**Kick-off memo: benchtop vacuum degassing chamber**

Mould makers and small casting workshops need to draw the air out of mixed silicone, resin and plaster before it cures. They already own a pump. We will supply the chamber: a round pot with a lid. Plan on 500 a year.

**Use**
- It takes a mixing pail up to 180 mm across and 200 mm high.
- It reaches 10 mbar absolute, within 60 s on the customer's 4 m³/h pump.
- The user watches the foam from above, over a circle at least 90 mm across, and reads the vacuum from the front.
- Air is let back in by hand, slowly enough to knock foam down, or fully within 30 s.
- It is opened and closed some 30 times a day, without tools.
- It must never hold more than 0.05 bar above the room's pressure.

**Loads and surroundings**
- Full atmospheric pressure from outside, with a factor of three against yield.
- Any hand control survives 1.5 N m, in both directions.
- Contents at 5 to 60 °C; resin vapour; wiping with isopropanol.

**Connections**
- Pump hose: G1/2 swivel nut, sealing on a 60° cone to BS 5200.
- Filter for incoming air: G1/4 female, ISO 228-1.

**Size and mass**
- Within 300 × 300 mm on the bench and 370 mm high, without hose and filter.
- No more than 15 kg, so that one person can lift it.

**Money and means**
- Factory cost aim: €150. Tooling: €15,000 in all.
- We are a small steel fabrication and machining shop. We have no press that could draw a pot, and one welder, so welding time is short.

The designer's answer:

**What the atmosphere does to a pot this size**

The pail needs a bore well over 180 mm and more than 200 mm of height. A pot about 210 mm across then carries 0.1 MPa on every face. On a lid sealed at 214 mm mean diameter that is 0.1 × π/4 × 214² = 3.6 kN. The other load is a strong hand on the vent, 1.5 N m whether it is being shut or opened.

**Pipe for the pot**

A drawn pot needs a press we lack and a tool that would eat the budget. Rolled 3 mm sheet would carry the pressure, but it adds a long seam, and a 3 mm edge is a poor sealing face. It also holds only two turns of a pipe thread, so it would need a welded flange and boss.

I use 219 × 6 mm steel pipe, 250 mm long. Hoop stress is only 0.1 × 219 / (2 × 6) = 1.8 MPa. The wall is there for the rim, the port thread and the bottom's seat. A 300 mm pipe would put the top of the gauge at about 377 mm, over the height limit.

The bottom is a 6 mm disc in a turned recess, 213 mm across and 7 mm deep. The atmosphere pushes it up against a 3 mm ledge, and one continuous fillet weld from inside seals it. Its bending stress is 1.24 × 0.1 × 103.5² / 6² = 37 MPa, against 235 MPa yield for S235.

Stainless steel would need no coating, but mild steel with epoxy powder serves the €150 aim better. The epoxy covers the sealing faces too; only threads are plugged. The outside gets a blue top coat.

**A lid that nothing holds down**

Clamps would add a few hundred newtons to 3.6 kN, cost money and slow every cycle. They would also let the pot hold pressure. A loose lid of about 4 kg makes first contact by its weight, the vacuum does the rest, and an overpressure of about 40 N / 36,000 mm² = 0.01 bar lifts it.

Gasket and window O-ring are fluorocarbon rubber, because nitrile swells in the styrene that polyester resin gives off. The gasket is 5 mm sheet, bonded under the lid. The rim's flat is about 3.2 mm wide after its edges are rounded, so the rubber sees roughly 1.7 MPa. I allow for 1 mm of squeeze, or 20%.

A 198 mm spigot inside the 209 mm mouth lets the lid slide about 5.5 mm. The gasket, 198 to 238 mm, still covers the rim's whole flat there. Below the gasket the spigot tapers by 2 mm in radius over 4 mm, to lead the lid in. The lid overhangs the pot by 11.5 mm, which gives fingers a grip without a handle.

**Seeing in**

A lid made wholly of polycarbonate would show more. With holes for fittings doubling the stress, it would need about 20 mm of thickness to stay under 7 MPa, and taper threads would wedge in plastic. A steel lid with a replaceable window is sounder.

The opening is 110 mm. The window is 10 mm polycarbonate with a 4.9 mm flange in a 5 mm recess. Its full thickness reaches out to 119 mm, past the ledge that carries it, so the stress is 1.26 × 0.1 × 58² / 10² = 4.2 MPa. A 116 × 3 mm O-ring in a 2.2 mm groove is squeezed 23% by the clamp ring and 27% once vacuum seats the window.

The lid's thickness adds up from its jobs: 6 mm rim, 5 mm gasket, 4 mm lead-in, 15 mm in all. That leaves 2.9 mm of steel under the four blind M6 holes, so the bolts cannot leak. At its thinnest section near the opening, 7.8 mm under the groove, a cautious estimate with the hole doubling the stress is 2 × 1.24 × 0.1 × 107² / 7.8² = 47 MPa.

**Where the three fittings go**

The pump port sits in the wall, so the hose does not drag on a loose lid. Its axis is at 220 mm, above a 200 mm pail. The brass nipple has an R3/8 taper stud inside, a G1/2 end with the 60° cone outside, and an 11 mm bore.

Gauge and vent stand on the lid, 170 mm apart, in Rp1/4 threads. They pass through two ears on the clamp ring and stop 2 mm above them, so each can be aimed in its last turn. The gauge is a bought 50 mm Bourdon type.

**A vent that can bleed**

A bought ball valve is cheap, but it goes from shut to open in a quarter turn and gives little control over foam. I use a needle on an M7 × 0.75 thread: 3 mm of lift in four turns. A tapered nose in the 3.2 mm seat bore meters the first air.

Air enters at the top, crosses the seat and leaves through a drilling slanted at 15°. A vertical drilling from behind the seat would break out through the foot's thread.

The stem is 5 mm brass with a 3.95 mm square for the wheel. At 1.5 N m the square sees about 1500 / (0.208 × 3.95³) = 117 MPa in shear. A 4 mm stem with a 3.2 mm square would see 220 MPa, above the roughly 180 MPa at which this brass yields in shear.

PTFE packing between two brass rings seals the stem and holds the setting by friction. The gland nut has 2 mm of take-up. 
A brass stop, 3 mm long, is screwed in behind the stem in the same M7 thread, flush with the floor of the packing's bore, so the stem cannot come out. If the stem stopped against the inner ring instead, 1.5 N m would put about 42 MPa on the PTFE at every hard opening, and it would creep. The stop takes that 1.3 kN at about 150 MPa on its end, half of this brass's yield of some 310 MPa, and 30 MPa in its thread. Retaining compound keeps it from turning with the stem: a cautious 10 MPa over 66 mm², 3.5 mm from the axis, holds 2.3 N m.

**Making 500 a year**

- **Shell:** sawn, turned at both ends and tapped. Nothing fits on the raw bore.
- **Lid, bottom and clamp ring:** laser-cut from plate. The lid is then turned below and milled above.
- **Window and gasket:** routed from sheet, with the optical faces untouched, and die-cut.
- **Valve body:** investment cast, because a branched shape wastes bar. Its three ends are turned.
- **Small brass parts and packing:** turned.
- **Handwheel:** moulded in glass-filled nylon over a brass insert. With the valve's wax die, it takes most of the tooling money.
- **Bought:** gauge, O-ring, bolts, washer and nut.

**Order of assembly**

Weld the bottom in, leak test, blast and coat. Screw in the nipple with pipe sealant. Bond the gasket under the lid; lay in O-ring and window; add the ring and tighten its bolts crosswise. Build the valve from the neck: screw in the stem with its shank greased, drive the stop flush with a tubular key and retaining compound on its thread, and let that cure with the valve shut; then ring, packing, ring, nut. Screw valve and gauge into the lid with sealant and aim them. Add wheel, washer and nut, then set the lid on the pot.

**Check against the brief**

- **Pail:** met; 204 mm clear past the nipple for its 180 mm, 238 mm under the lid for its 200 mm.
- **10 mbar in 60 s:** to be tested. At constant pump speed, 8.1 L / 1.11 L/s × ln 100 = 34 s.
- **View:** met, 110 mm against 90 mm.
- **Reading from the front:** met by the upright 50 mm dial, though a dial of this class cannot prove 10 mbar. That needs an absolute gauge.
- **Venting:** to be tested. The seat opens about 7.5 mm², which passes at most 1.5 L/s, so I expect around 10 s.
- **No tools; overpressure:** met with a clean gasket; the loose lid lifts off by hand, and at about 0.01 bar of the 0.05 bar allowed.
- **30 openings a day:** to be tested, for wear of gasket, bond, rim coating and packing, and for resin that sticks the lid down. Above about 140 N of sticking, the pot would hold more than 0.05 bar.
- **Factor of three under vacuum:** met; the highest steel stress is about 47 MPa, a factor of five, and the window's 4.2 MPa is further still from yield, about 60 MPa for polycarbonate. The glass that must replace it needs its own sum.
- **1.5 N m on the vent:** not shown. The stem holds, at 117 MPa against 180 MPa; seat, stop, packing and the wheel's insert are to be tested. Forced shutting puts an estimated 1.2 kN on the cast seat, about 150 MPa, which may mark it: as cast, this brass yields at roughly 80 to 120 MPa. The seat must get a wider cone or a harder insert. Forced opening puts about 1.3 kN on the brass stop, half of what it yields at. Its bond holds 2.3 N m by the sum, but has to be tried over many hard turns.
- **5 to 60 °C, vapour and isopropanol:** not met for polyester resin, which gives off styrene; the rest is to be tested. Ketones and styrene craze the window and must be kept away; once crazed, it can burst inward under vacuum. Before release it must become toughened glass, heavier and dearer, whose thickness, soft seat and resistance to knocks have to be worked out and tested. The glass is not in the model yet: it still has the polycarbonate window. The fluorocarbon gasket and O-ring are to be tested in styrene and in the amines of epoxy hardeners, which can embrittle them; ketones swell them.
- **Hose and filter threads:** met; G1/2 male with the 60° cone, and G1/4 male on the valve for the filter's female thread.
- **Bench space:** met; about 270 mm across at worst, with the vent open and the lid turned and pushed over, and 328 mm high, against 300 and 370 mm.
- **Mass:** met, 13.4 kg against 15 kg; a pipe wall 10% over size adds 0.8 kg.
- **Cost and tooling:** not costed; both have to be worked out against €150 and €15,000, with the welder's time for the one 0.65 m bead. Stock pipe, mild steel and a lid without clamps serve them. The fluorocarbon gasket works against them: it takes about half a kilo of sheet, at several times the price of nitrile.

design.py (build123d, millimetres) builds the pieces and their assembly, and ends with product, the parts list, where each made piece names the folder of its shop programs. Its other words: bodies: what moves as one, the first standing still; joins: how the copies of a body hold; joints: a tree, each at 0 in the pose drawn; holds_by: the pair that keeps a setting, or hand, or load; loose: taken away before the rest moves; stops: copies that meet at the end of a range; order: each copy with the way it comes from, and how far; show: about six seconds of the product at work; carries: the load of its use; yearly: how many are made in a year; spec: the ratings, loads, sizes and flows of such a product; fills: oil, gas, sand, potting or vacuum in a vessel, not drawn.

FILE: design.py
from math import asin, cos, degrees, radians, sin, tan

from build123d import *


# Threads: major diameter, pitch
G12, G12_PITCH = 20.955, 1.814  # ISO 228-1 G1/2
G14, G14_PITCH = 13.157, 1.337  # ISO 228-1 G1/4
R38, R38_GAUGE, R14, R14_GAUGE = 16.662, 6.4, 13.157, 6  # ISO 7-1 R3/8 and R1/4: diameter in the gauge plane, that plane's distance from the tip
R_PITCH, TAPER, MAKE_UP = 1.337, 1 / 16, 2  # the R studs wedge in Rp holes, one to two turns past hand-tight
GLAND_M, GLAND_PITCH = 12, 1
STEM_M, STEM_PITCH = 7, 0.75
END_M, END_PITCH = 3, 0.5
BOLT_M, BOLT_PITCH = 6, 1

EDGE = 0.5  # chamfer

# Pot
SHELL_D, SHELL_H, RIM_R = 219, 250, 1
WALL = 6
BORE_D = SHELL_D - 2 * WALL
MOUTH_D, MOUTH_ANGLE = 209, 30  # turned lead-in, which runs out in the pipe's raw bore
BOTTOM_D, BOTTOM_T = 212.5, 6
BOTTOM_SEAT_D, BOTTOM_SEAT_H = 213, 7  # leaves a ledge in a raw bore of up to 211
PORT_Z, POT_TURN = 220, -3

# Pump nipple
NIPPLE_AF, NIPPLE_HEX, NIPPLE_OUT, NIPPLE_BORE = 22, 6, 11, 11
CONE_D, CONE_ANGLE = 16.8, 60  # seat for the hose's swivel, BS 5200 G1/2
G12_RELIEF_D, G12_RELIEF = 18.4, 2.65
NIPPLE_IN = 12
NIPPLE_OFF = NIPPLE_IN - R38_GAUGE - MAKE_UP

# Lid, gasket, window and clamp ring; the lid's z = 0 is its top face
LID_D, LID_RIM, OPENING_D = 242, 6, 110
LID_T, SPIGOT_D = 15, 198  # the spigot keeps the gasket over the rim and the bolt holes blind
LEAD_IN, LEAD_IN_H = 2, 4  # taper on all of the spigot that stands below the gasket
RECESS_D, RECESS_H = 130, 5
ORING_D, ORING_CORD, GROOVE_W, GROOVE_H = 116, 3, 4, 2.2
GASKET_D, GASKET_T, GASKET_SQUEEZE = 238, 5, 1  # the rim sinks into the gasket under vacuum
WINDOW_STEP_D = 119
WINDOW_D, WINDOW_T, WINDOW_FLANGE = 128, 10, 4.9
RING_D, RING_BORE, RING_T = 162, 120, 6
EAR_X, EAR_TIP_W, EAR_ROOT_X, EAR_ROOT_W, EAR_R = 100, 20, 77, 46, 1
BOLT_CIRCLE, BOLTS, BOLT_START, BOLT_CLEAR = 142, 4, 45, 6.6
BOLT_L, BOLT_TAP, BOLT_DRILL = 12, 9.5, 11.2
FITTING_X = 85
STUD_L, STUD_THREAD, FITTING_CLEAR = 16, 10, 15  # gauge and valve pass through the ears and screw into the lid
LID_Z = SHELL_H - GASKET_SQUEEZE + GASKET_T + LID_RIM
EAR_Z, FITTING_Z = LID_Z + RING_T, LID_Z + STUD_L - R14_GAUGE - MAKE_UP  # their shoulders stay clear of the ears, so both can be aimed

# Valve body; z = 0 is the underside of its flange, x runs along the stem
FLANGE_D, FLANGE_T, BODY_AF, BODY_HEX_TOP, BARREL_FLARE = 21, 2, 17, 6.5, 1
BARREL_D, COLLAR_D, COLLAR_Z, COLLAR_T, COLLAR_CONE, COLLAR_BEVEL, BODY_H = 12, 15, 33.5, 2, 1.5, 1, 52.5
BULGE_W, BULGE_FOOT_X, BULGE_TOP_X, BULGE_H, BULGE_R = 9.5, -3.5, -9, 24.5, 3
STEM_Z, NECK_D, NECK_BLEND = 18, 11, 1.5
G14_RELIEF_D, G14_RELIEF = 11.2, 2.65
INLET_D, INLET_TOP, DOWN_D = 7, 12, 4
NECK_X, NECK_RELIEF_X, NECK_RELIEF_D, NECK_RELIEF = 23, 13, 10.6, 2.5  # the relief takes the gland nut's mouth as it is tightened
BOX_D, BOX_X = 8, 14  # stuffing box
CHAMBER_D, STEM_TAP_X, SEAT_X = 6.2, 0.5, -2.2
SEAT_D, SEAT_MOUTH, SEAT_ANGLE, SEAT_END_X = 3.2, 4.5, 60, -6.5
SLANT_D, SLANT, SLANT_X, SLANT_L = 4, 15, 1.5, 36  # drilling from the foot's end up to the back of the seat
PILOT_D, PILOT_L = 5, 8  # its flat-bottomed start

# Stem and gland, along the body's x with the valve shut
STEM_D, LIFT = 5, 3
STOP_L, STOP_SLOT = 3, 1  # screwed in behind the stem's thread, flush with the stuffing box's floor
STEM_THREAD_X, NOSE_D, TIP_D, NOSE_L = 4, 2.8, 1.8, 2
SQUARE, SQUARE_PLAY, END_L, END_SUNK = 4, 0.05, 5, 1.5  # the square ends inside the wheel's insert
GLAND_RING_L, GLAND_RING_D, GLAND_RING_BORE = 3.5, 7.9, 5.1
PACKING_L, PACKING_TIGHT = 4, 0.08  # tight on stem and box before the nut presses it
NUT_AF, NUT_L, NUT_SKIRT = 15, 12, 3.5
NUT_DEPTH, NUT_RELIEF_D, NUT_RELIEF, NUT_HOLE = 9.5, 12.4, 2, 5.5  # threaded into an undercut: all 2 mm of the outer ring are take-up
NUT_X = BOX_X + 2 * GLAND_RING_L + PACKING_L - NUT_DEPTH
WHEEL_X, WHEEL_D, WHEEL_W, WHEEL_R, LOBES, LOBE_R, FLUTE_R = 33, 33, 10, 2.5, 8, 5, 4
HUB_D, HUB_PROUD, HUB_HOLE, WHEEL_LIP_R = 12, 3, 5.3, 1.2
WHEEL_WALL, DRAFT = 2, 1
INSERT_D, INSERT_L, INSERT_Z = 8, 7, 1.5  # knurled, moulded in
WHEEL_TOP, HUB_L, WASHER_T = HUB_PROUD + WHEEL_W, INSERT_Z + INSERT_L, 0.5

# Gauge, EN 837-1 size 50; z = 0 is the underside of its square
GAUGE_D, GAUGE_Z, GAUGE_FRONT, GAUGE_BACK, BEZEL_D = 53, 32, 14, 10.5, 46
GAUGE_SQUARE, SOCKET_H = 14, 8.5
LENS_D, DIAL_Y, DIAL_T, LENS_Y, LENS_T = 49, 7, 0.6, 12, 1
SWEEP, ZERO, DIAL_SCREWS = 270, -45, [(-4.6, -14.5), (4.6, -14.5)]
SCALE_R, SCALE_GAP, TICK_W, TICKS = 15.5, 1.5, 0.5, [(21, 2.2), (6, 7)]  # a tick at each 0.05 bar, a long one at each 0.2
POINTER_TIP, POINTER_TAIL, POINTER_LIFT = 20, 10, 3

UP = (Align.CENTER, Align.CENTER, Align.MIN)
DOWN = (Align.CENTER, Align.CENTER, Align.MAX)


def turned(points, plane=Plane.XZ, mode=Mode.ADD):
    """Revolves an outline of (radius, length) about the y axis of the plane."""
    with BuildSketch(plane) as outline:
        Polygon(*points, align=None)
    return revolve(outline.sketch, Axis(plane.origin, plane.y_dir), mode=mode)


def point(d, angle=140):
    """Height of a drill's point or of a cone."""
    return d / 2 / tan(radians(angle / 2))


def drilled(d, start, end, angle=140):
    """Outline of a blind hole with the drill's point."""
    return [(0, start), (d / 2, start), (d / 2, end), (0, end + point(d, angle) * (1 if end > start else -1))]


def drill_body(d, depth, angle=140):
    with BuildPart(mode=Mode.PRIVATE) as drill:
        turned(drilled(d, 0, -depth, angle))
    return drill.part


def ring(outside, bore, length):
    with BuildPart() as part:
        Cylinder(outside / 2, length, align=UP)
        Hole(bore / 2)
    return part.part


PORT = Location((0, -SHELL_D / 2, PORT_Z), (90, 0, 0))


def make_shell():
    with BuildPart() as shell:
        Cylinder(SHELL_D / 2, SHELL_H, align=UP)
        Hole(BORE_D / 2)
        turned([(0, SHELL_H), (MOUTH_D / 2, SHELL_H), (BORE_D / 2, SHELL_H - point(MOUTH_D - BORE_D, MOUTH_ANGLE))], mode=Mode.SUBTRACT)
        fillet(shell.edges().group_by(Axis.Z)[-1], RIM_R)
        fillet(shell.edges().group_by(Axis.Z)[0].sort_by(SortBy.RADIUS)[-1], RIM_R)
        Cylinder(BOTTOM_SEAT_D / 2, BOTTOM_SEAT_H, align=UP, mode=Mode.SUBTRACT)
        with Locations(PORT):
            Hole(R38 / 2, 2 * WALL)  # Rp3/8, ISO 7-1
    return shell.part


def make_bottom():
    with BuildPart() as bottom:
        Cylinder(BOTTOM_D / 2, BOTTOM_T, align=UP)
    return bottom.part


def hex_chamfers(af, z0, z1):
    """Outline that leaves a 30 degree chamfer on both ends of a hexagon."""
    corner = af / 2 / cos(radians(30)) + 0.1
    drop = (corner - af / 2 + 0.2) * tan(radians(30))
    return [(af / 2 - 0.2, z0), (corner, z0 + drop), (corner, z1 - drop), (af / 2 - 0.2, z1)]


def male_end(d, relief_d, relief, shoulder, tip):
    """Outline of a male thread from its shoulder to its chamfered tip."""
    way, c = (1 if tip > shoulder else -1), (d - relief_d) / 2
    return [(relief_d / 2, shoulder), (relief_d / 2, shoulder + way * relief), (d / 2, shoulder + way * relief), (d / 2, tip - way * c), (relief_d / 2, tip)]


def taper_stud(d, gauge, length):
    """Outline of an ISO 7-1 R thread from its shoulder at z = 0 down to its chamfered tip."""
    tip, c = (d - gauge * TAPER) / 2, 0.9
    return [(tip + length * TAPER / 2, 0), (tip + c * TAPER / 2, c - length), (tip - c, -length)]


STUD = taper_stud(R38, R38_GAUGE, NIPPLE_IN)  # R3/8
HOSE_END = male_end(G12, G12_RELIEF_D, G12_RELIEF, NIPPLE_HEX, NIPPLE_HEX + NIPPLE_OUT)  # G1/2 male for the pump hose, ISO 228-1, of the short pattern; it seals on the cone


def make_nipple():
    """z = 0 is the back of the hexagon."""
    tip = NIPPLE_HEX + NIPPLE_OUT
    with BuildPart() as nipple:
        with BuildSketch(Plane.XY.offset(-NIPPLE_IN)):
            RegularPolygon(NIPPLE_AF / 2, 6, major_radius=False)
        extrude(amount=NIPPLE_IN + tip)
        turned([(0, -NIPPLE_IN), *STUD[::-1], *hex_chamfers(NIPPLE_AF, 0, NIPPLE_HEX), *HOSE_END, (0, tip)], mode=Mode.INTERSECT)
        with Locations((0, 0, tip)):
            CounterSinkHole(NIPPLE_BORE / 2, CONE_D / 2, counter_sink_angle=CONE_ANGLE)
    return nipple.part


SPIGOT = [(SPIGOT_D / 2, -LID_RIM), (SPIGOT_D / 2, LEAD_IN_H - LID_T), (SPIGOT_D / 2 - LEAD_IN, -LID_T)]


def make_lid():
    with BuildPart() as lid:
        turned([(0, 0), (LID_D / 2, 0), (LID_D / 2, -LID_RIM), *SPIGOT, (0, -LID_T)])
        CounterBoreHole(OPENING_D / 2, RECESS_D / 2, RECESS_H)
        circles = lid.edges().filter_by(GeomType.CIRCLE).group_by(SortBy.RADIUS)
        chamfer(circles[0] + circles[-1], EDGE)
        with BuildSketch(Plane.XY.offset(-RECESS_H)):  # O-ring groove
            Circle(ORING_D / 2 + GROOVE_W)
            Circle(ORING_D / 2, mode=Mode.SUBTRACT)
        extrude(amount=-GROOVE_H, mode=Mode.SUBTRACT)
        with GridLocations(2 * FITTING_X, 0, 2, 1):
            CounterSinkHole(R14 / 2, R14 / 2 + EDGE, counter_sink_angle=90)  # Rp1/4, ISO 7-1, tapped right through
        with PolarLocations(BOLT_CIRCLE / 2, BOLTS, BOLT_START):
            Hole(BOLT_M / 2, BOLT_TAP)
            add(drill_body(BOLT_M - BOLT_PITCH, BOLT_DRILL), mode=Mode.SUBTRACT)
    return lid.part


def make_gasket():
    return ring(GASKET_D, SPIGOT_D, GASKET_T)


def make_window():
    with BuildPart() as window:
        Cylinder(WINDOW_D / 2, WINDOW_FLANGE, align=UP)  # flange
        Cylinder(WINDOW_STEP_D / 2, WINDOW_T, align=UP)
    return window.part


def make_clamp_ring():
    with BuildPart() as clamp:
        with BuildSketch() as outline:
            Circle(RING_D / 2)
            with PolarLocations(0, 2):
                Polygon((EAR_ROOT_X, -EAR_ROOT_W / 2), (EAR_X, -EAR_TIP_W / 2), (EAR_X, EAR_TIP_W / 2), (EAR_ROOT_X, EAR_ROOT_W / 2), align=None)
            fillet(outline.vertices().filter_by(lambda v: abs(v.X) > EAR_ROOT_X), EAR_R)
        extrude(amount=RING_T)
        Hole(RING_BORE / 2)
        with GridLocations(2 * FITTING_X, 0, 2, 1):
            Hole(FITTING_CLEAR / 2)
        with PolarLocations(BOLT_CIRCLE / 2, BOLTS, BOLT_START):
            Hole(BOLT_CLEAR / 2)
    return clamp.part


STEM_PLANE = Plane((0, 0, STEM_Z), x_dir=(0, 0, 1), z_dir=(0, 1, 0))  # its y is the stem's axis
SEAT_APEX_X = SEAT_X - point(SEAT_MOUTH, SEAT_ANGLE)
SLANT_PLACE = Location((SLANT_X, 0, -STUD_L), (0, 180 - SLANT, 0))
FOOT = taper_stud(R14, R14_GAUGE, STUD_L)  # R1/4
COLLAR_TOP = COLLAR_Z + COLLAR_T
COLLAR = [(COLLAR_D / 2, COLLAR_TOP - COLLAR_BEVEL), (COLLAR_D / 2 - COLLAR_BEVEL, COLLAR_TOP)]
INLET = male_end(G14, G14_RELIEF_D, G14_RELIEF, COLLAR_TOP, BODY_H)  # G1/4 male for a vent filter or hose, ISO 228-1
NECK = male_end(GLAND_M, NECK_RELIEF_D, NECK_RELIEF, NECK_RELIEF_X, NECK_X)


def valve_form(foot, inlet, neck):
    """The valve body's outside, with the given outlines at its three ends."""
    with BuildPart(mode=Mode.PRIVATE) as form:
        turned([(0, foot[-1][1]), *foot[::-1], (FLANGE_D / 2, foot[0][1]), (FLANGE_D / 2, FLANGE_T - EDGE), (FLANGE_D / 2 - EDGE, FLANGE_T),
                (BARREL_D / 2 + BARREL_FLARE, FLANGE_T), (BARREL_D / 2 + BARREL_FLARE, BODY_HEX_TOP), (BARREL_D / 2, BODY_HEX_TOP + 2 * BARREL_FLARE),
                (BARREL_D / 2, COLLAR_Z - COLLAR_CONE), (COLLAR_D / 2, COLLAR_Z), *inlet, (0, inlet[-1][1])])
        turned([(0, 0), (NECK_D / 2, 0), (NECK_D / 2, neck[0][1]), *neck, (0, neck[-1][1])], STEM_PLANE)
        fillet(form.edges().filter_by(GeomType.BSPLINE), NECK_BLEND)
        with BuildPart() as hexagon:
            with BuildSketch(Plane.XY.offset(FLANGE_T)):
                RegularPolygon(BODY_AF / 2, 6, major_radius=False)
            extrude(amount=BODY_HEX_TOP - FLANGE_T)
            chamfer(hexagon.edges().group_by(Axis.Z)[-1], EDGE)
        with BuildPart() as bulge:
            for z, x in ((BODY_HEX_TOP, BULGE_FOOT_X), (BULGE_H, BULGE_TOP_X)):
                with BuildSketch(Plane.XY.offset(z)):
                    SlotCenterPoint((x / 2, 0), (0, 0), BULGE_W)
            loft()
            fillet(bulge.edges().group_by(Axis.Z)[-1], BULGE_R)
    return form.part


def make_valve_body():
    with BuildPart() as body:
        add(valve_form(FOOT, COLLAR + INLET, NECK))
        turned(drilled(INLET_D, BODY_H, BODY_H - INLET_TOP), mode=Mode.SUBTRACT)
        turned(drilled(DOWN_D, BODY_H, STEM_Z + 0.5), mode=Mode.SUBTRACT)
        turned([(0, NECK_X), (BOX_D / 2, NECK_X), (BOX_D / 2, BOX_X), (STEM_M / 2, BOX_X), (STEM_M / 2, STEM_TAP_X), (CHAMBER_D / 2, STEM_TAP_X),
                (CHAMBER_D / 2, SEAT_X), (SEAT_MOUTH / 2, SEAT_X), (0, SEAT_APEX_X)], STEM_PLANE, Mode.SUBTRACT)
        turned(drilled(SEAT_D, SEAT_X, SEAT_END_X), STEM_PLANE, Mode.SUBTRACT)
        with Locations(SLANT_PLACE):
            Cylinder(PILOT_D / 2, 2 * PILOT_L, mode=Mode.SUBTRACT)
            add(drill_body(SLANT_D, SLANT_L), mode=Mode.SUBTRACT)
    return body.part


SHOULDER_X = BOX_X - STOP_L - LIFT
SQUARE_X, END_X = WHEEL_X + INSERT_Z, WHEEL_X + HUB_L
NOSE_X = SEAT_APEX_X + point(NOSE_D, SEAT_ANGLE)
NEEDLE = [(TIP_D / 2, NOSE_X - NOSE_L), (NOSE_D / 2, NOSE_X), (STEM_D / 2, SEAT_APEX_X + point(STEM_D, SEAT_ANGLE)), (STEM_D / 2, STEM_THREAD_X),
          (STEM_M / 2 - 0.5, STEM_THREAD_X), (STEM_M / 2, STEM_THREAD_X + 0.5), (STEM_M / 2, SHOULDER_X)]
SHANK = [(STEM_D / 2, SHOULDER_X), (STEM_D / 2, END_X - END_SUNK), (END_M / 2, END_X - END_SUNK), (END_M / 2, END_X + END_L - 0.4), (END_M / 2 - 0.4, END_X + END_L)]


def make_stem():
    """Along z, which is the valve body's x."""
    with BuildPart() as stem:
        turned([(0, NEEDLE[0][1]), *NEEDLE, *SHANK, (0, SHANK[-1][1])])
        with BuildSketch(Plane.XY.offset(SQUARE_X)):
            Circle(STEM_D)
            Rectangle(SQUARE - SQUARE_PLAY, SQUARE - SQUARE_PLAY, mode=Mode.SUBTRACT)
        extrude(amount=INSERT_L, mode=Mode.SUBTRACT)
    return stem.part


def make_stem_stop():
    """z = 0 is the end that the stem meets; the other is slotted for a tubular key."""
    with BuildPart() as stop:
        Cylinder(STEM_M / 2, STOP_L, align=UP)
        Hole(GLAND_RING_BORE / 2)
        with Locations((0, 0, STOP_L)):
            Box(2 * STEM_M, STOP_SLOT, 2 * STOP_SLOT, mode=Mode.SUBTRACT)
    return stop.part


def make_gland_ring():
    return ring(GLAND_RING_D, GLAND_RING_BORE, GLAND_RING_L)


def make_packing():
    return ring(BOX_D + PACKING_TIGHT, STEM_D - PACKING_TIGHT, PACKING_L)


NUT = [(NUT_AF / 2 - 0.5, 0), (NUT_AF / 2 - 0.2, 0.3), *hex_chamfers(NUT_AF, NUT_SKIRT, NUT_L)]


def make_gland_nut():
    with BuildPart() as nut:
        with BuildSketch():
            RegularPolygon(NUT_AF / 2, 6, major_radius=False)
        extrude(amount=NUT_L)
        turned([(0, 0), *NUT, (0, NUT_L)], mode=Mode.INTERSECT)
        Cylinder(GLAND_M / 2, NUT_DEPTH, align=UP, mode=Mode.SUBTRACT)
        with Locations((0, 0, NUT_DEPTH)):
            Cylinder(NUT_RELIEF_D / 2, NUT_RELIEF, align=DOWN, mode=Mode.SUBTRACT)
        Hole(NUT_HOLE / 2)
    return nut.part


def lobed(wall, floor, radius):
    """The handwheel's lobed, drafted form from the floor up to its lip, or one that lies a wall inside it."""
    pitch, centre = 360 // LOBES, Vector(WHEEL_D / 2 - LOBE_R, 0)
    blend = pitch / 2 + degrees(asin(centre.X * sin(radians(pitch / 2)) / (LOBE_R + FLUTE_R)))  # where a lobe runs into a flute
    back, front = (centre + Vector(LOBE_R - wall, 0).rotate(Axis.Z, way * blend) for way in (-1, 1))
    with BuildPart(mode=Mode.PRIVATE) as form:
        with BuildSketch(Plane.XY.offset(floor)):
            with BuildLine():
                for a in range(0, 360, pitch):
                    RadiusArc(back.rotate(Axis.Z, a), front.rotate(Axis.Z, a), wall - LOBE_R)
                    RadiusArc(front.rotate(Axis.Z, a), back.rotate(Axis.Z, a + pitch), wall + FLUTE_R)
            make_face()
        extrude(amount=WHEEL_TOP - floor)
        draft(form.faces().filter_by(GeomType.CYLINDER), Plane.XY.offset(WHEEL_TOP), -DRAFT)
        fillet(form.edges().group_by(Axis.Z)[0], radius)
    return form.part


def make_handwheel():
    """z = 0 is the hub's end, toward the valve."""
    with BuildPart() as wheel:
        add(lobed(0, HUB_PROUD, WHEEL_R))
        fillet(wheel.edges().group_by(Axis.Z)[-1], WHEEL_LIP_R)
        add(lobed(WHEEL_WALL, HUB_PROUD + WHEEL_WALL, 1), mode=Mode.SUBTRACT)  # cored out
        with BuildSketch(Plane.XY.offset(HUB_PROUD)):
            Circle(HUB_D / 2)
        extrude(amount=-HUB_PROUD, taper=5)
        with BuildSketch(Plane.XY.offset(HUB_PROUD + WHEEL_WALL)):
            Circle(HUB_D / 2)
        extrude(amount=HUB_L - HUB_PROUD - WHEEL_WALL, taper=DRAFT)
        with Locations((0, 0, HUB_L)):
            CounterBoreHole(HUB_HOLE / 2, INSERT_D / 2, INSERT_L)
    return wheel.part


def make_wheel_insert():
    """z = 0 is the end that sits on the stem's shoulder."""
    with BuildPart() as insert:
        Cylinder(INSERT_D / 2, INSERT_L, align=UP)
        Box(SQUARE, SQUARE, INSERT_L, align=UP, mode=Mode.SUBTRACT)
    return insert.part


# Bought parts
DIAL_PLANE = Plane.XZ.shift_origin((0, 0, GAUGE_Z))


def make_gauge_socket():
    """Spanner square and R1/4 stem, ISO 7-1."""
    with BuildPart() as socket:
        Box(GAUGE_SQUARE, GAUGE_SQUARE, SOCKET_H, align=UP)
        chamfer(socket.edges().filter_by(Axis.Z), 0.8)
        turned([(0, 0), *FOOT, (0, -STUD_L)])
        Cylinder(1.25, STUD_L, align=DOWN, mode=Mode.SUBTRACT)
    return socket.part


def make_gauge_case():
    with BuildPart() as case:
        with BuildSketch(DIAL_PLANE.offset(-GAUGE_BACK)):
            Circle(GAUGE_D / 2)
        extrude(amount=GAUGE_BACK + GAUGE_FRONT)
        fillet(case.edges().filter_by(GeomType.CIRCLE), 1.5)
        with Locations(DIAL_PLANE.offset(DIAL_Y - DIAL_T)):
            Cylinder(BEZEL_D / 2, GAUGE_FRONT, align=UP, mode=Mode.SUBTRACT)
            with Locations(*DIAL_SCREWS):
                Hole(1, 4)
        with Locations(DIAL_PLANE.offset(LENS_Y)):
            Cylinder(LENS_D / 2, LENS_T, align=UP, mode=Mode.SUBTRACT)
        Box(GAUGE_SQUARE, GAUGE_SQUARE, SOCKET_H, align=UP, mode=Mode.SUBTRACT)
    return case.part


def make_gauge_dial():
    with BuildPart() as dial:
        Cylinder(BEZEL_D / 2, DIAL_T, align=DOWN)
        with Locations((0, 0), *DIAL_SCREWS):
            Hole(1.1)
        with BuildSketch():
            for radius in (SCALE_R, SCALE_R - SCALE_GAP):
                with BuildLine(mode=Mode.PRIVATE) as arc:
                    CenterArc((0, 0), radius, ZERO, SWEEP)
                trace(arc.line, TICK_W)
            for count, length in TICKS:
                with PolarLocations(SCALE_R + 1, count, ZERO, SWEEP, endpoint=True):
                    Rectangle(length, TICK_W)
        extrude(amount=-0.3, mode=Mode.SUBTRACT)
    return dial.part


def make_gauge_screw():
    with BuildPart() as screw:
        Cylinder(1.8, 1.2, align=UP)
        fillet(screw.edges().sort_by(Axis.Z)[-1], 0.8)
        with Locations((0, 0, 1.2)):
            Box(2.2, 0.5, 1.2, mode=Mode.SUBTRACT)
            Box(0.5, 2.2, 1.2, mode=Mode.SUBTRACT)
        Cylinder(1, 3, align=DOWN)
    return screw.part


def make_gauge_pointer():
    with BuildPart() as pointer:
        with BuildSketch(Plane.XY.offset(POINTER_LIFT)):
            Polygon((-POINTER_TAIL, -1.4), (POINTER_TIP, -0.2), (POINTER_TIP, 0.2), (-POINTER_TAIL, 1.4), align=None)
            Circle(2.4)
        extrude(amount=0.4)
        with Locations((0, 0, -DIAL_T)):
            Cylinder(0.75, DIAL_T + POINTER_LIFT + 1, align=UP)
    return pointer.part


def make_gauge_lens():
    with BuildPart() as lens:
        Cylinder(LENS_D / 2, LENS_T, align=UP)
    return lens.part


def make_bolt():
    with BuildPart() as bolt:
        with BuildSketch():
            RegularPolygon(5, 6, major_radius=False)
        extrude(amount=4)
        turned([(0, 0), *hex_chamfers(10, 0, 4), (0, 4)], mode=Mode.INTERSECT)
        Cylinder(BOLT_M / 2, BOLT_L, align=DOWN)
    return bolt.part


def make_wheel_nut():
    with BuildPart() as nut:
        with BuildSketch():
            RegularPolygon(2.75, 6, major_radius=False)
        extrude(amount=2.4)
        Cylinder(2.6, 4, align=UP)
        Hole(END_M / 2)
    return nut.part


def o_ring(bore, cord):
    with BuildPart() as seal:
        Torus((bore + cord) / 2, cord / 2)
    return seal.part


if __name__ == "__main__":
    pot = Rot(0, 0, POT_TURN)
    valve = Pos(FITTING_X, 0, FITTING_Z)
    neck = valve * Location((0, 0, STEM_Z), (0, 90, 0))
    gauge = Pos(-FITTING_X, 0, FITTING_Z)
    dial = gauge * DIAL_PLANE.offset(DIAL_Y).location
    bolt, gland_ring, screw = make_bolt(), make_gland_ring(), make_gauge_screw()
    assembly = Compound(children=[
        pot * make_shell(),  # Shell-1
        Pos(0, 0, BOTTOM_SEAT_H - BOTTOM_T) * make_bottom(),  # Bottom-1
        pot * PORT * Location((0, 0, NIPPLE_OFF), (0, 0, 40)) * make_nipple(),  # Pump nipple-1
        Pos(0, 0, LID_Z) * make_lid(),  # Lid-1
        Pos(0, 0, SHELL_H - GASKET_SQUEEZE) * make_gasket(),  # Lid gasket-1
        Pos(0, 0, LID_Z - (WINDOW_FLANGE + RECESS_H + GROOVE_H) / 2) * o_ring(ORING_D, ORING_CORD),  # Window seal-1
        Pos(0, 0, LID_Z - WINDOW_FLANGE) * make_window(),  # Window-1
        Pos(0, 0, LID_Z) * make_clamp_ring(),  # Clamp ring-1
        *[Pos(0, 0, EAR_Z) * place * bolt for place in PolarLocations(BOLT_CIRCLE / 2, BOLTS, BOLT_START)],  # Ring bolt
        valve * make_valve_body(),  # Valve body-1
        neck * make_stem(),  # Valve stem-1
        neck * Pos(0, 0, BOX_X - STOP_L) * make_stem_stop(),  # Stem stop-1
        *[neck * Pos(0, 0, x) * gland_ring for x in (BOX_X, BOX_X + GLAND_RING_L + PACKING_L)],  # Gland ring
        neck * Pos(0, 0, BOX_X + GLAND_RING_L) * make_packing(),  # Packing-1
        neck * Location((0, 0, NUT_X), (0, 0, 30)) * make_gland_nut(),  # Gland nut-1
        neck * Pos(0, 0, WHEEL_X) * make_handwheel(),  # Handwheel-1
        neck * Pos(0, 0, SQUARE_X) * make_wheel_insert(),  # Wheel insert-1
        neck * Pos(0, 0, END_X) * ring(7, 3.2, WASHER_T),  # Wheel washer-1
        neck * Pos(0, 0, END_X + WASHER_T) * make_wheel_nut(),  # Wheel nut-1
        gauge * make_gauge_socket(),  # Gauge socket-1
        gauge * make_gauge_case(),  # Gauge case-1
        dial * make_gauge_dial(),  # Gauge dial-1
        *[dial * Pos(x, y) * screw for x, y in DIAL_SCREWS],  # Gauge screw
        dial * Rot(0, 0, ZERO) * make_gauge_pointer(),  # Gauge pointer-1
        dial * Pos(0, 0, LENS_Y - DIAL_Y) * make_gauge_lens(),  # Gauge lens-1
    ])


def thread(male, d, pitch, start, end):
    return {"male": male, "d": d, "pitch": pitch, "from": start, "to": end}


BLUE, NICKEL = "#0a5ad7 paint", "nickel"
LINING = "#b4b4b0 paint"  # epoxy powder against rust, on the inside and on every sealing face; at 10 mbar its outgassing doesn't count
GAUGE = f"Bourdon vacuum gauge 50 mm, 0 to -1 bar, bottom entry R1/4 x {STUD_L}"
GAUGE_PARTS = ["Gauge socket-1", "Gauge case-1", "Gauge dial-1", "Gauge screw-1", "Gauge screw-2", "Gauge lens-1"]
RING_BOLTS = [f"Ring bolt-{k + 1}" for k in range(BOLTS)]
FOOT_THREAD = thread(True, R14, R_PITCH, [0, 0, STUD_THREAD - STUD_L], [0, 0, -STUD_L])
OPEN = LIFT / STEM_PITCH * 360
PORT_WAY = [sin(radians(POT_TURN)), -cos(radians(POT_TURN)), 0]
PORT_MOUTH, PORT_INSIDE = ([y * PORT_WAY[0], y * PORT_WAY[1], PORT_Z] for y in (SHELL_D / 2 + NIPPLE_OFF + NIPPLE_HEX + NIPPLE_OUT - back for back in (0, 2)))

product = {
    "name": "Vacuum degassing chamber",
    "yearly": 500,
    "pieces": {
        "Shell": {"folder": "shell", "material": "mild steel S235", "finish": BLUE, "inside": LINING,
                  "threads": [thread(False, R38, R_PITCH, [0, -SHELL_D / 2, PORT_Z], [0, -BORE_D / 2, PORT_Z])]},
        "Bottom": {"folder": "bottom", "material": "mild steel S235", "finish": LINING},
        "Pump nipple": {"folder": "nipple", "material": "brass C360", "finish": NICKEL,
                        "threads": [thread(True, R38, R_PITCH, [0, 0, -1.5 * R_PITCH], [0, 0, -NIPPLE_IN]),
                                    thread(True, G12, G12_PITCH, [0, 0, NIPPLE_HEX + G12_RELIEF], [0, 0, NIPPLE_HEX + NIPPLE_OUT])]},
        "Lid": {"folder": "lid", "material": "mild steel S235", "finish": BLUE, "inside": LINING,
                "threads": [thread(False, R14, R_PITCH, [x, 0, 0], [x, 0, -LID_T]) for x in (-FITTING_X, FITTING_X)]},
        "Lid gasket": {"folder": "gasket", "material": "rubber FKM", "finish": "#8e9092 rubber"},
        "Window": {"folder": "window", "material": "PC", "finish": "clear"},
        "Window seal": {"bought": f"ORING {ORING_D}x{ORING_CORD}", "material": "rubber FKM"},
        "Clamp ring": {"folder": "clamp_ring", "material": "mild steel S235", "finish": BLUE},
        "Ring bolt": {"bought": f"ISO4017 M{BOLT_M}x{BOLT_L}", "finish": BLUE},  # zinc-plated, only the head is painted
        "Valve body": {"folder": "valve_body", "material": "brass CC754S", "finish": NICKEL,
                       "threads": [FOOT_THREAD,
                                   thread(True, G14, G14_PITCH, [0, 0, INLET[1][1]], [0, 0, BODY_H]),
                                   thread(True, GLAND_M, GLAND_PITCH, [NECK[1][1], 0, STEM_Z], [NECK_X, 0, STEM_Z]),
                                   thread(False, STEM_M, STEM_PITCH, [BOX_X, 0, STEM_Z], [STEM_TAP_X, 0, STEM_Z])]},
        "Valve stem": {"folder": "stem", "material": "brass C360", "finish": "brass",
                       "threads": [thread(True, STEM_M, STEM_PITCH, [0, 0, STEM_THREAD_X], [0, 0, SHOULDER_X])]},
        "Stem stop": {"folder": "stem_stop", "material": "brass C360", "finish": "brass",
                      "threads": [thread(True, STEM_M, STEM_PITCH, [0, 0, 0], [0, 0, STOP_L])]},
        "Gland ring": {"folder": "gland_ring", "material": "brass C360", "finish": "brass"},
        "Packing": {"folder": "packing", "material": "PTFE", "finish": "white plastic"},
        "Gland nut": {"folder": "gland_nut", "material": "brass C360", "finish": NICKEL,
                      "threads": [thread(False, GLAND_M, GLAND_PITCH, [0, 0, 0], [0, 0, NUT_DEPTH - NUT_RELIEF])]},
        "Handwheel": {"folder": "handwheel", "material": "PA6-GF30", "finish": "black plastic"},
        "Wheel insert": {"folder": "wheel_insert", "material": "brass C360", "finish": "brass"},
        "Wheel washer": {"bought": f"ISO7089 M{END_M}"},
        "Wheel nut": {"bought": f"ISO10511 M{END_M}"},
        "Gauge socket": {"bought": GAUGE, "material": "brass", "finish": "brass", "threads": [FOOT_THREAD]},
        "Gauge case": {"bought": GAUGE, "material": "steel", "finish": "black paint", "grams": 45,
                       "threads": [thread(False, 2, 0.4, [x, DIAL_T - DIAL_Y, GAUGE_Z + z], [x, DIAL_T - DIAL_Y + 4, GAUGE_Z + z]) for x, z in DIAL_SCREWS]},
        "Gauge dial": {"bought": GAUGE, "material": "aluminium", "finish": "white paint", "grams": 3},
        "Gauge screw": {"bought": GAUGE, "material": "steel", "finish": "blackened steel", "threads": [thread(True, 2, 0.4, [0, 0, 0], [0, 0, -3])]},
        "Gauge pointer": {"bought": GAUGE, "material": "aluminium", "finish": "black paint"},
        "Gauge lens": {"bought": GAUGE, "material": "acrylic", "finish": "clear", "grams": 2},
    },
    "bodies": {
        "pot": ["Shell-1", "Bottom-1", "Pump nipple-1"],
        "lid": ["Lid-1", "Lid gasket-1", "Window-1", "Window seal-1", "Clamp ring-1", *RING_BOLTS, "Valve body-1",
                "Stem stop-1", "Gland ring-1", "Gland ring-2", "Packing-1", "Gland nut-1", *GAUGE_PARTS],
        "stem": ["Valve stem-1", "Handwheel-1", "Wheel insert-1", "Wheel washer-1", "Wheel nut-1"],
        "pointer": ["Gauge pointer-1"],
    },
    "joins": [  # weld beads and adhesive have no thickness here
        ["Bottom-1", "Shell-1", "weld"],  # continuous MAG fillet, from inside
        ["Lid gasket-1", "Lid-1", "glue"],  # contact adhesive
        ["Stem stop-1", "Valve body-1", "glue"],  # retaining compound in the thread
        ["Pump nipple-1", "Shell-1", "glue"],  # anaerobic pipe sealant in the taper thread; a spanner undoes it
        *[[fitting, "Lid-1", "glue"] for fitting in ("Gauge socket-1", "Valve body-1")],  # the same; dial and wheel are aimed in the last turn
        ["Handwheel-1", "Wheel insert-1", "overmould"],
    ],
    "joints": [
        {"name": "lift", "type": "slide", "on": "pot", "moves": "lid", "at": [0, 0, SHELL_H], "axis": [0, 0, 1], "range": [0, 100], "loose": True},  # it lifts right off
        {"name": "vent", "type": "screw", "on": "lid", "moves": "stem", "at": [FITTING_X, 0, FITTING_Z + STEM_Z], "axis": [1, 0, 0],
         "pitch": STEM_PITCH, "range": [0, OPEN], "holds_by": ["Packing-1", "Valve stem-1"]},
        {"name": "reading", "type": "hinge", "on": "lid", "moves": "pointer", "at": [-FITTING_X, -DIAL_Y, FITTING_Z + GAUGE_Z], "axis": [0, -1, 0],
         "range": [0, SWEEP], "holds_by": "load"},
    ],
    "stops": [
        {"joint": "vent", "at": 0, "between": ["Valve stem-1", "Valve body-1"]},
        {"joint": "vent", "at": OPEN, "between": ["Valve stem-1", "Stem stop-1"]},
    ],
    "order": [
        {"put": ["Shell-1"]},
        {"put": ["Bottom-1"], "from": [0, 0, -1], "travel": 20},
        {"put": ["Pump nipple-1"], "from": PORT_WAY, "travel": 25},
        {"group": "valve", "steps": [
            {"put": ["Valve body-1"]},
            *[{"put": [copy], "from": [1, 0, 0], "travel": 40} for copy in
              ("Valve stem-1", "Stem stop-1", "Gland ring-1", "Packing-1", "Gland ring-2", "Gland nut-1")]]},
        {"group": "wheel", "steps": [{"put": ["Wheel insert-1"]}, {"put": ["Handwheel-1"], "from": [-1, 0, 0], "travel": 20}]},
        {"group": "lid", "steps": [
            {"put": ["Lid-1"]},
            {"put": ["Lid gasket-1"], "from": [0, 0, -1], "travel": 20},
            *[{"put": copies, "from": [0, 0, 1], "travel": 30} for copies in
              (["Window seal-1"], ["Window-1"], ["Clamp ring-1"], RING_BOLTS, ["@valve"], [*GAUGE_PARTS, "Gauge pointer-1"])],
            *[{"put": [copy], "from": [1, 0, 0], "travel": 20} for copy in ("@wheel", "Wheel washer-1", "Wheel nut-1")]]},
        {"put": ["@lid"], "from": [0, 0, 1], "travel": 30},
    ],
    "show": [
        {"move": {"reading": 0.99 * SWEEP}, "seconds": 1.5},
        {"move": {"vent": OPEN, "reading": 0}, "seconds": 2},
        {"move": {"lift": 80}, "seconds": 1},
        {"move": {"lift": 0}, "seconds": 1},
        {"move": {"vent": 0}, "seconds": 1},
    ],
    "carries": [{"on": ["Window-1"], "newtons": 1100}, {"on": ["Lid-1"], "newtons": 2500}],  # the atmosphere
    "fills": [{"in": "Shell-1", "of": "vacuum", "litres": 8.1}],
    "spec": {
        "vacuum": ["Shell-1"], "mbar": 10, "range_c": [5, 60], "grams": 13400,
        "wetted": ["Shell-1", "Bottom-1", "Lid-1", "Lid gasket-1", "Window-1", "Window seal-1", "Pump nipple-1", "Valve body-1", "Valve stem-1", "Gauge socket-1"],
        "meets": ["air", "resin vapour"],
        "mates": [["Pump nipple-1", "G1/2", PORT_MOUTH, PORT_WAY],
                  ["Valve body-1", "G1/4", [FITTING_X, 0, FITTING_Z + BODY_H], [0, 0, 1]],
                  ["Lid-1", "Rp1/4", [-FITTING_X, 0, LID_Z], [0, 0, 1]]],
        "loads": [{"in": "Shell-1", "bar": -1}, {"joint": "vent", "newton_metres": 1.5}],
        "flows": [  # vent, then pump; the bar is the room's pressure over the vacuum, the pot is never above it
            {"of": "air", "bar": 1, "in": [FITTING_X, 0, FITTING_Z + BODY_H - 2], "out": PORT_INSIDE,
             "open": {"vent": OPEN}, "shut": {"vent": 0}, "bore": 2},
            {"of": "air", "bar": 1, "in": [0, 0, SHELL_H / 2], "out": PORT_INSIDE, "bore": 10},
        ],
    },
}
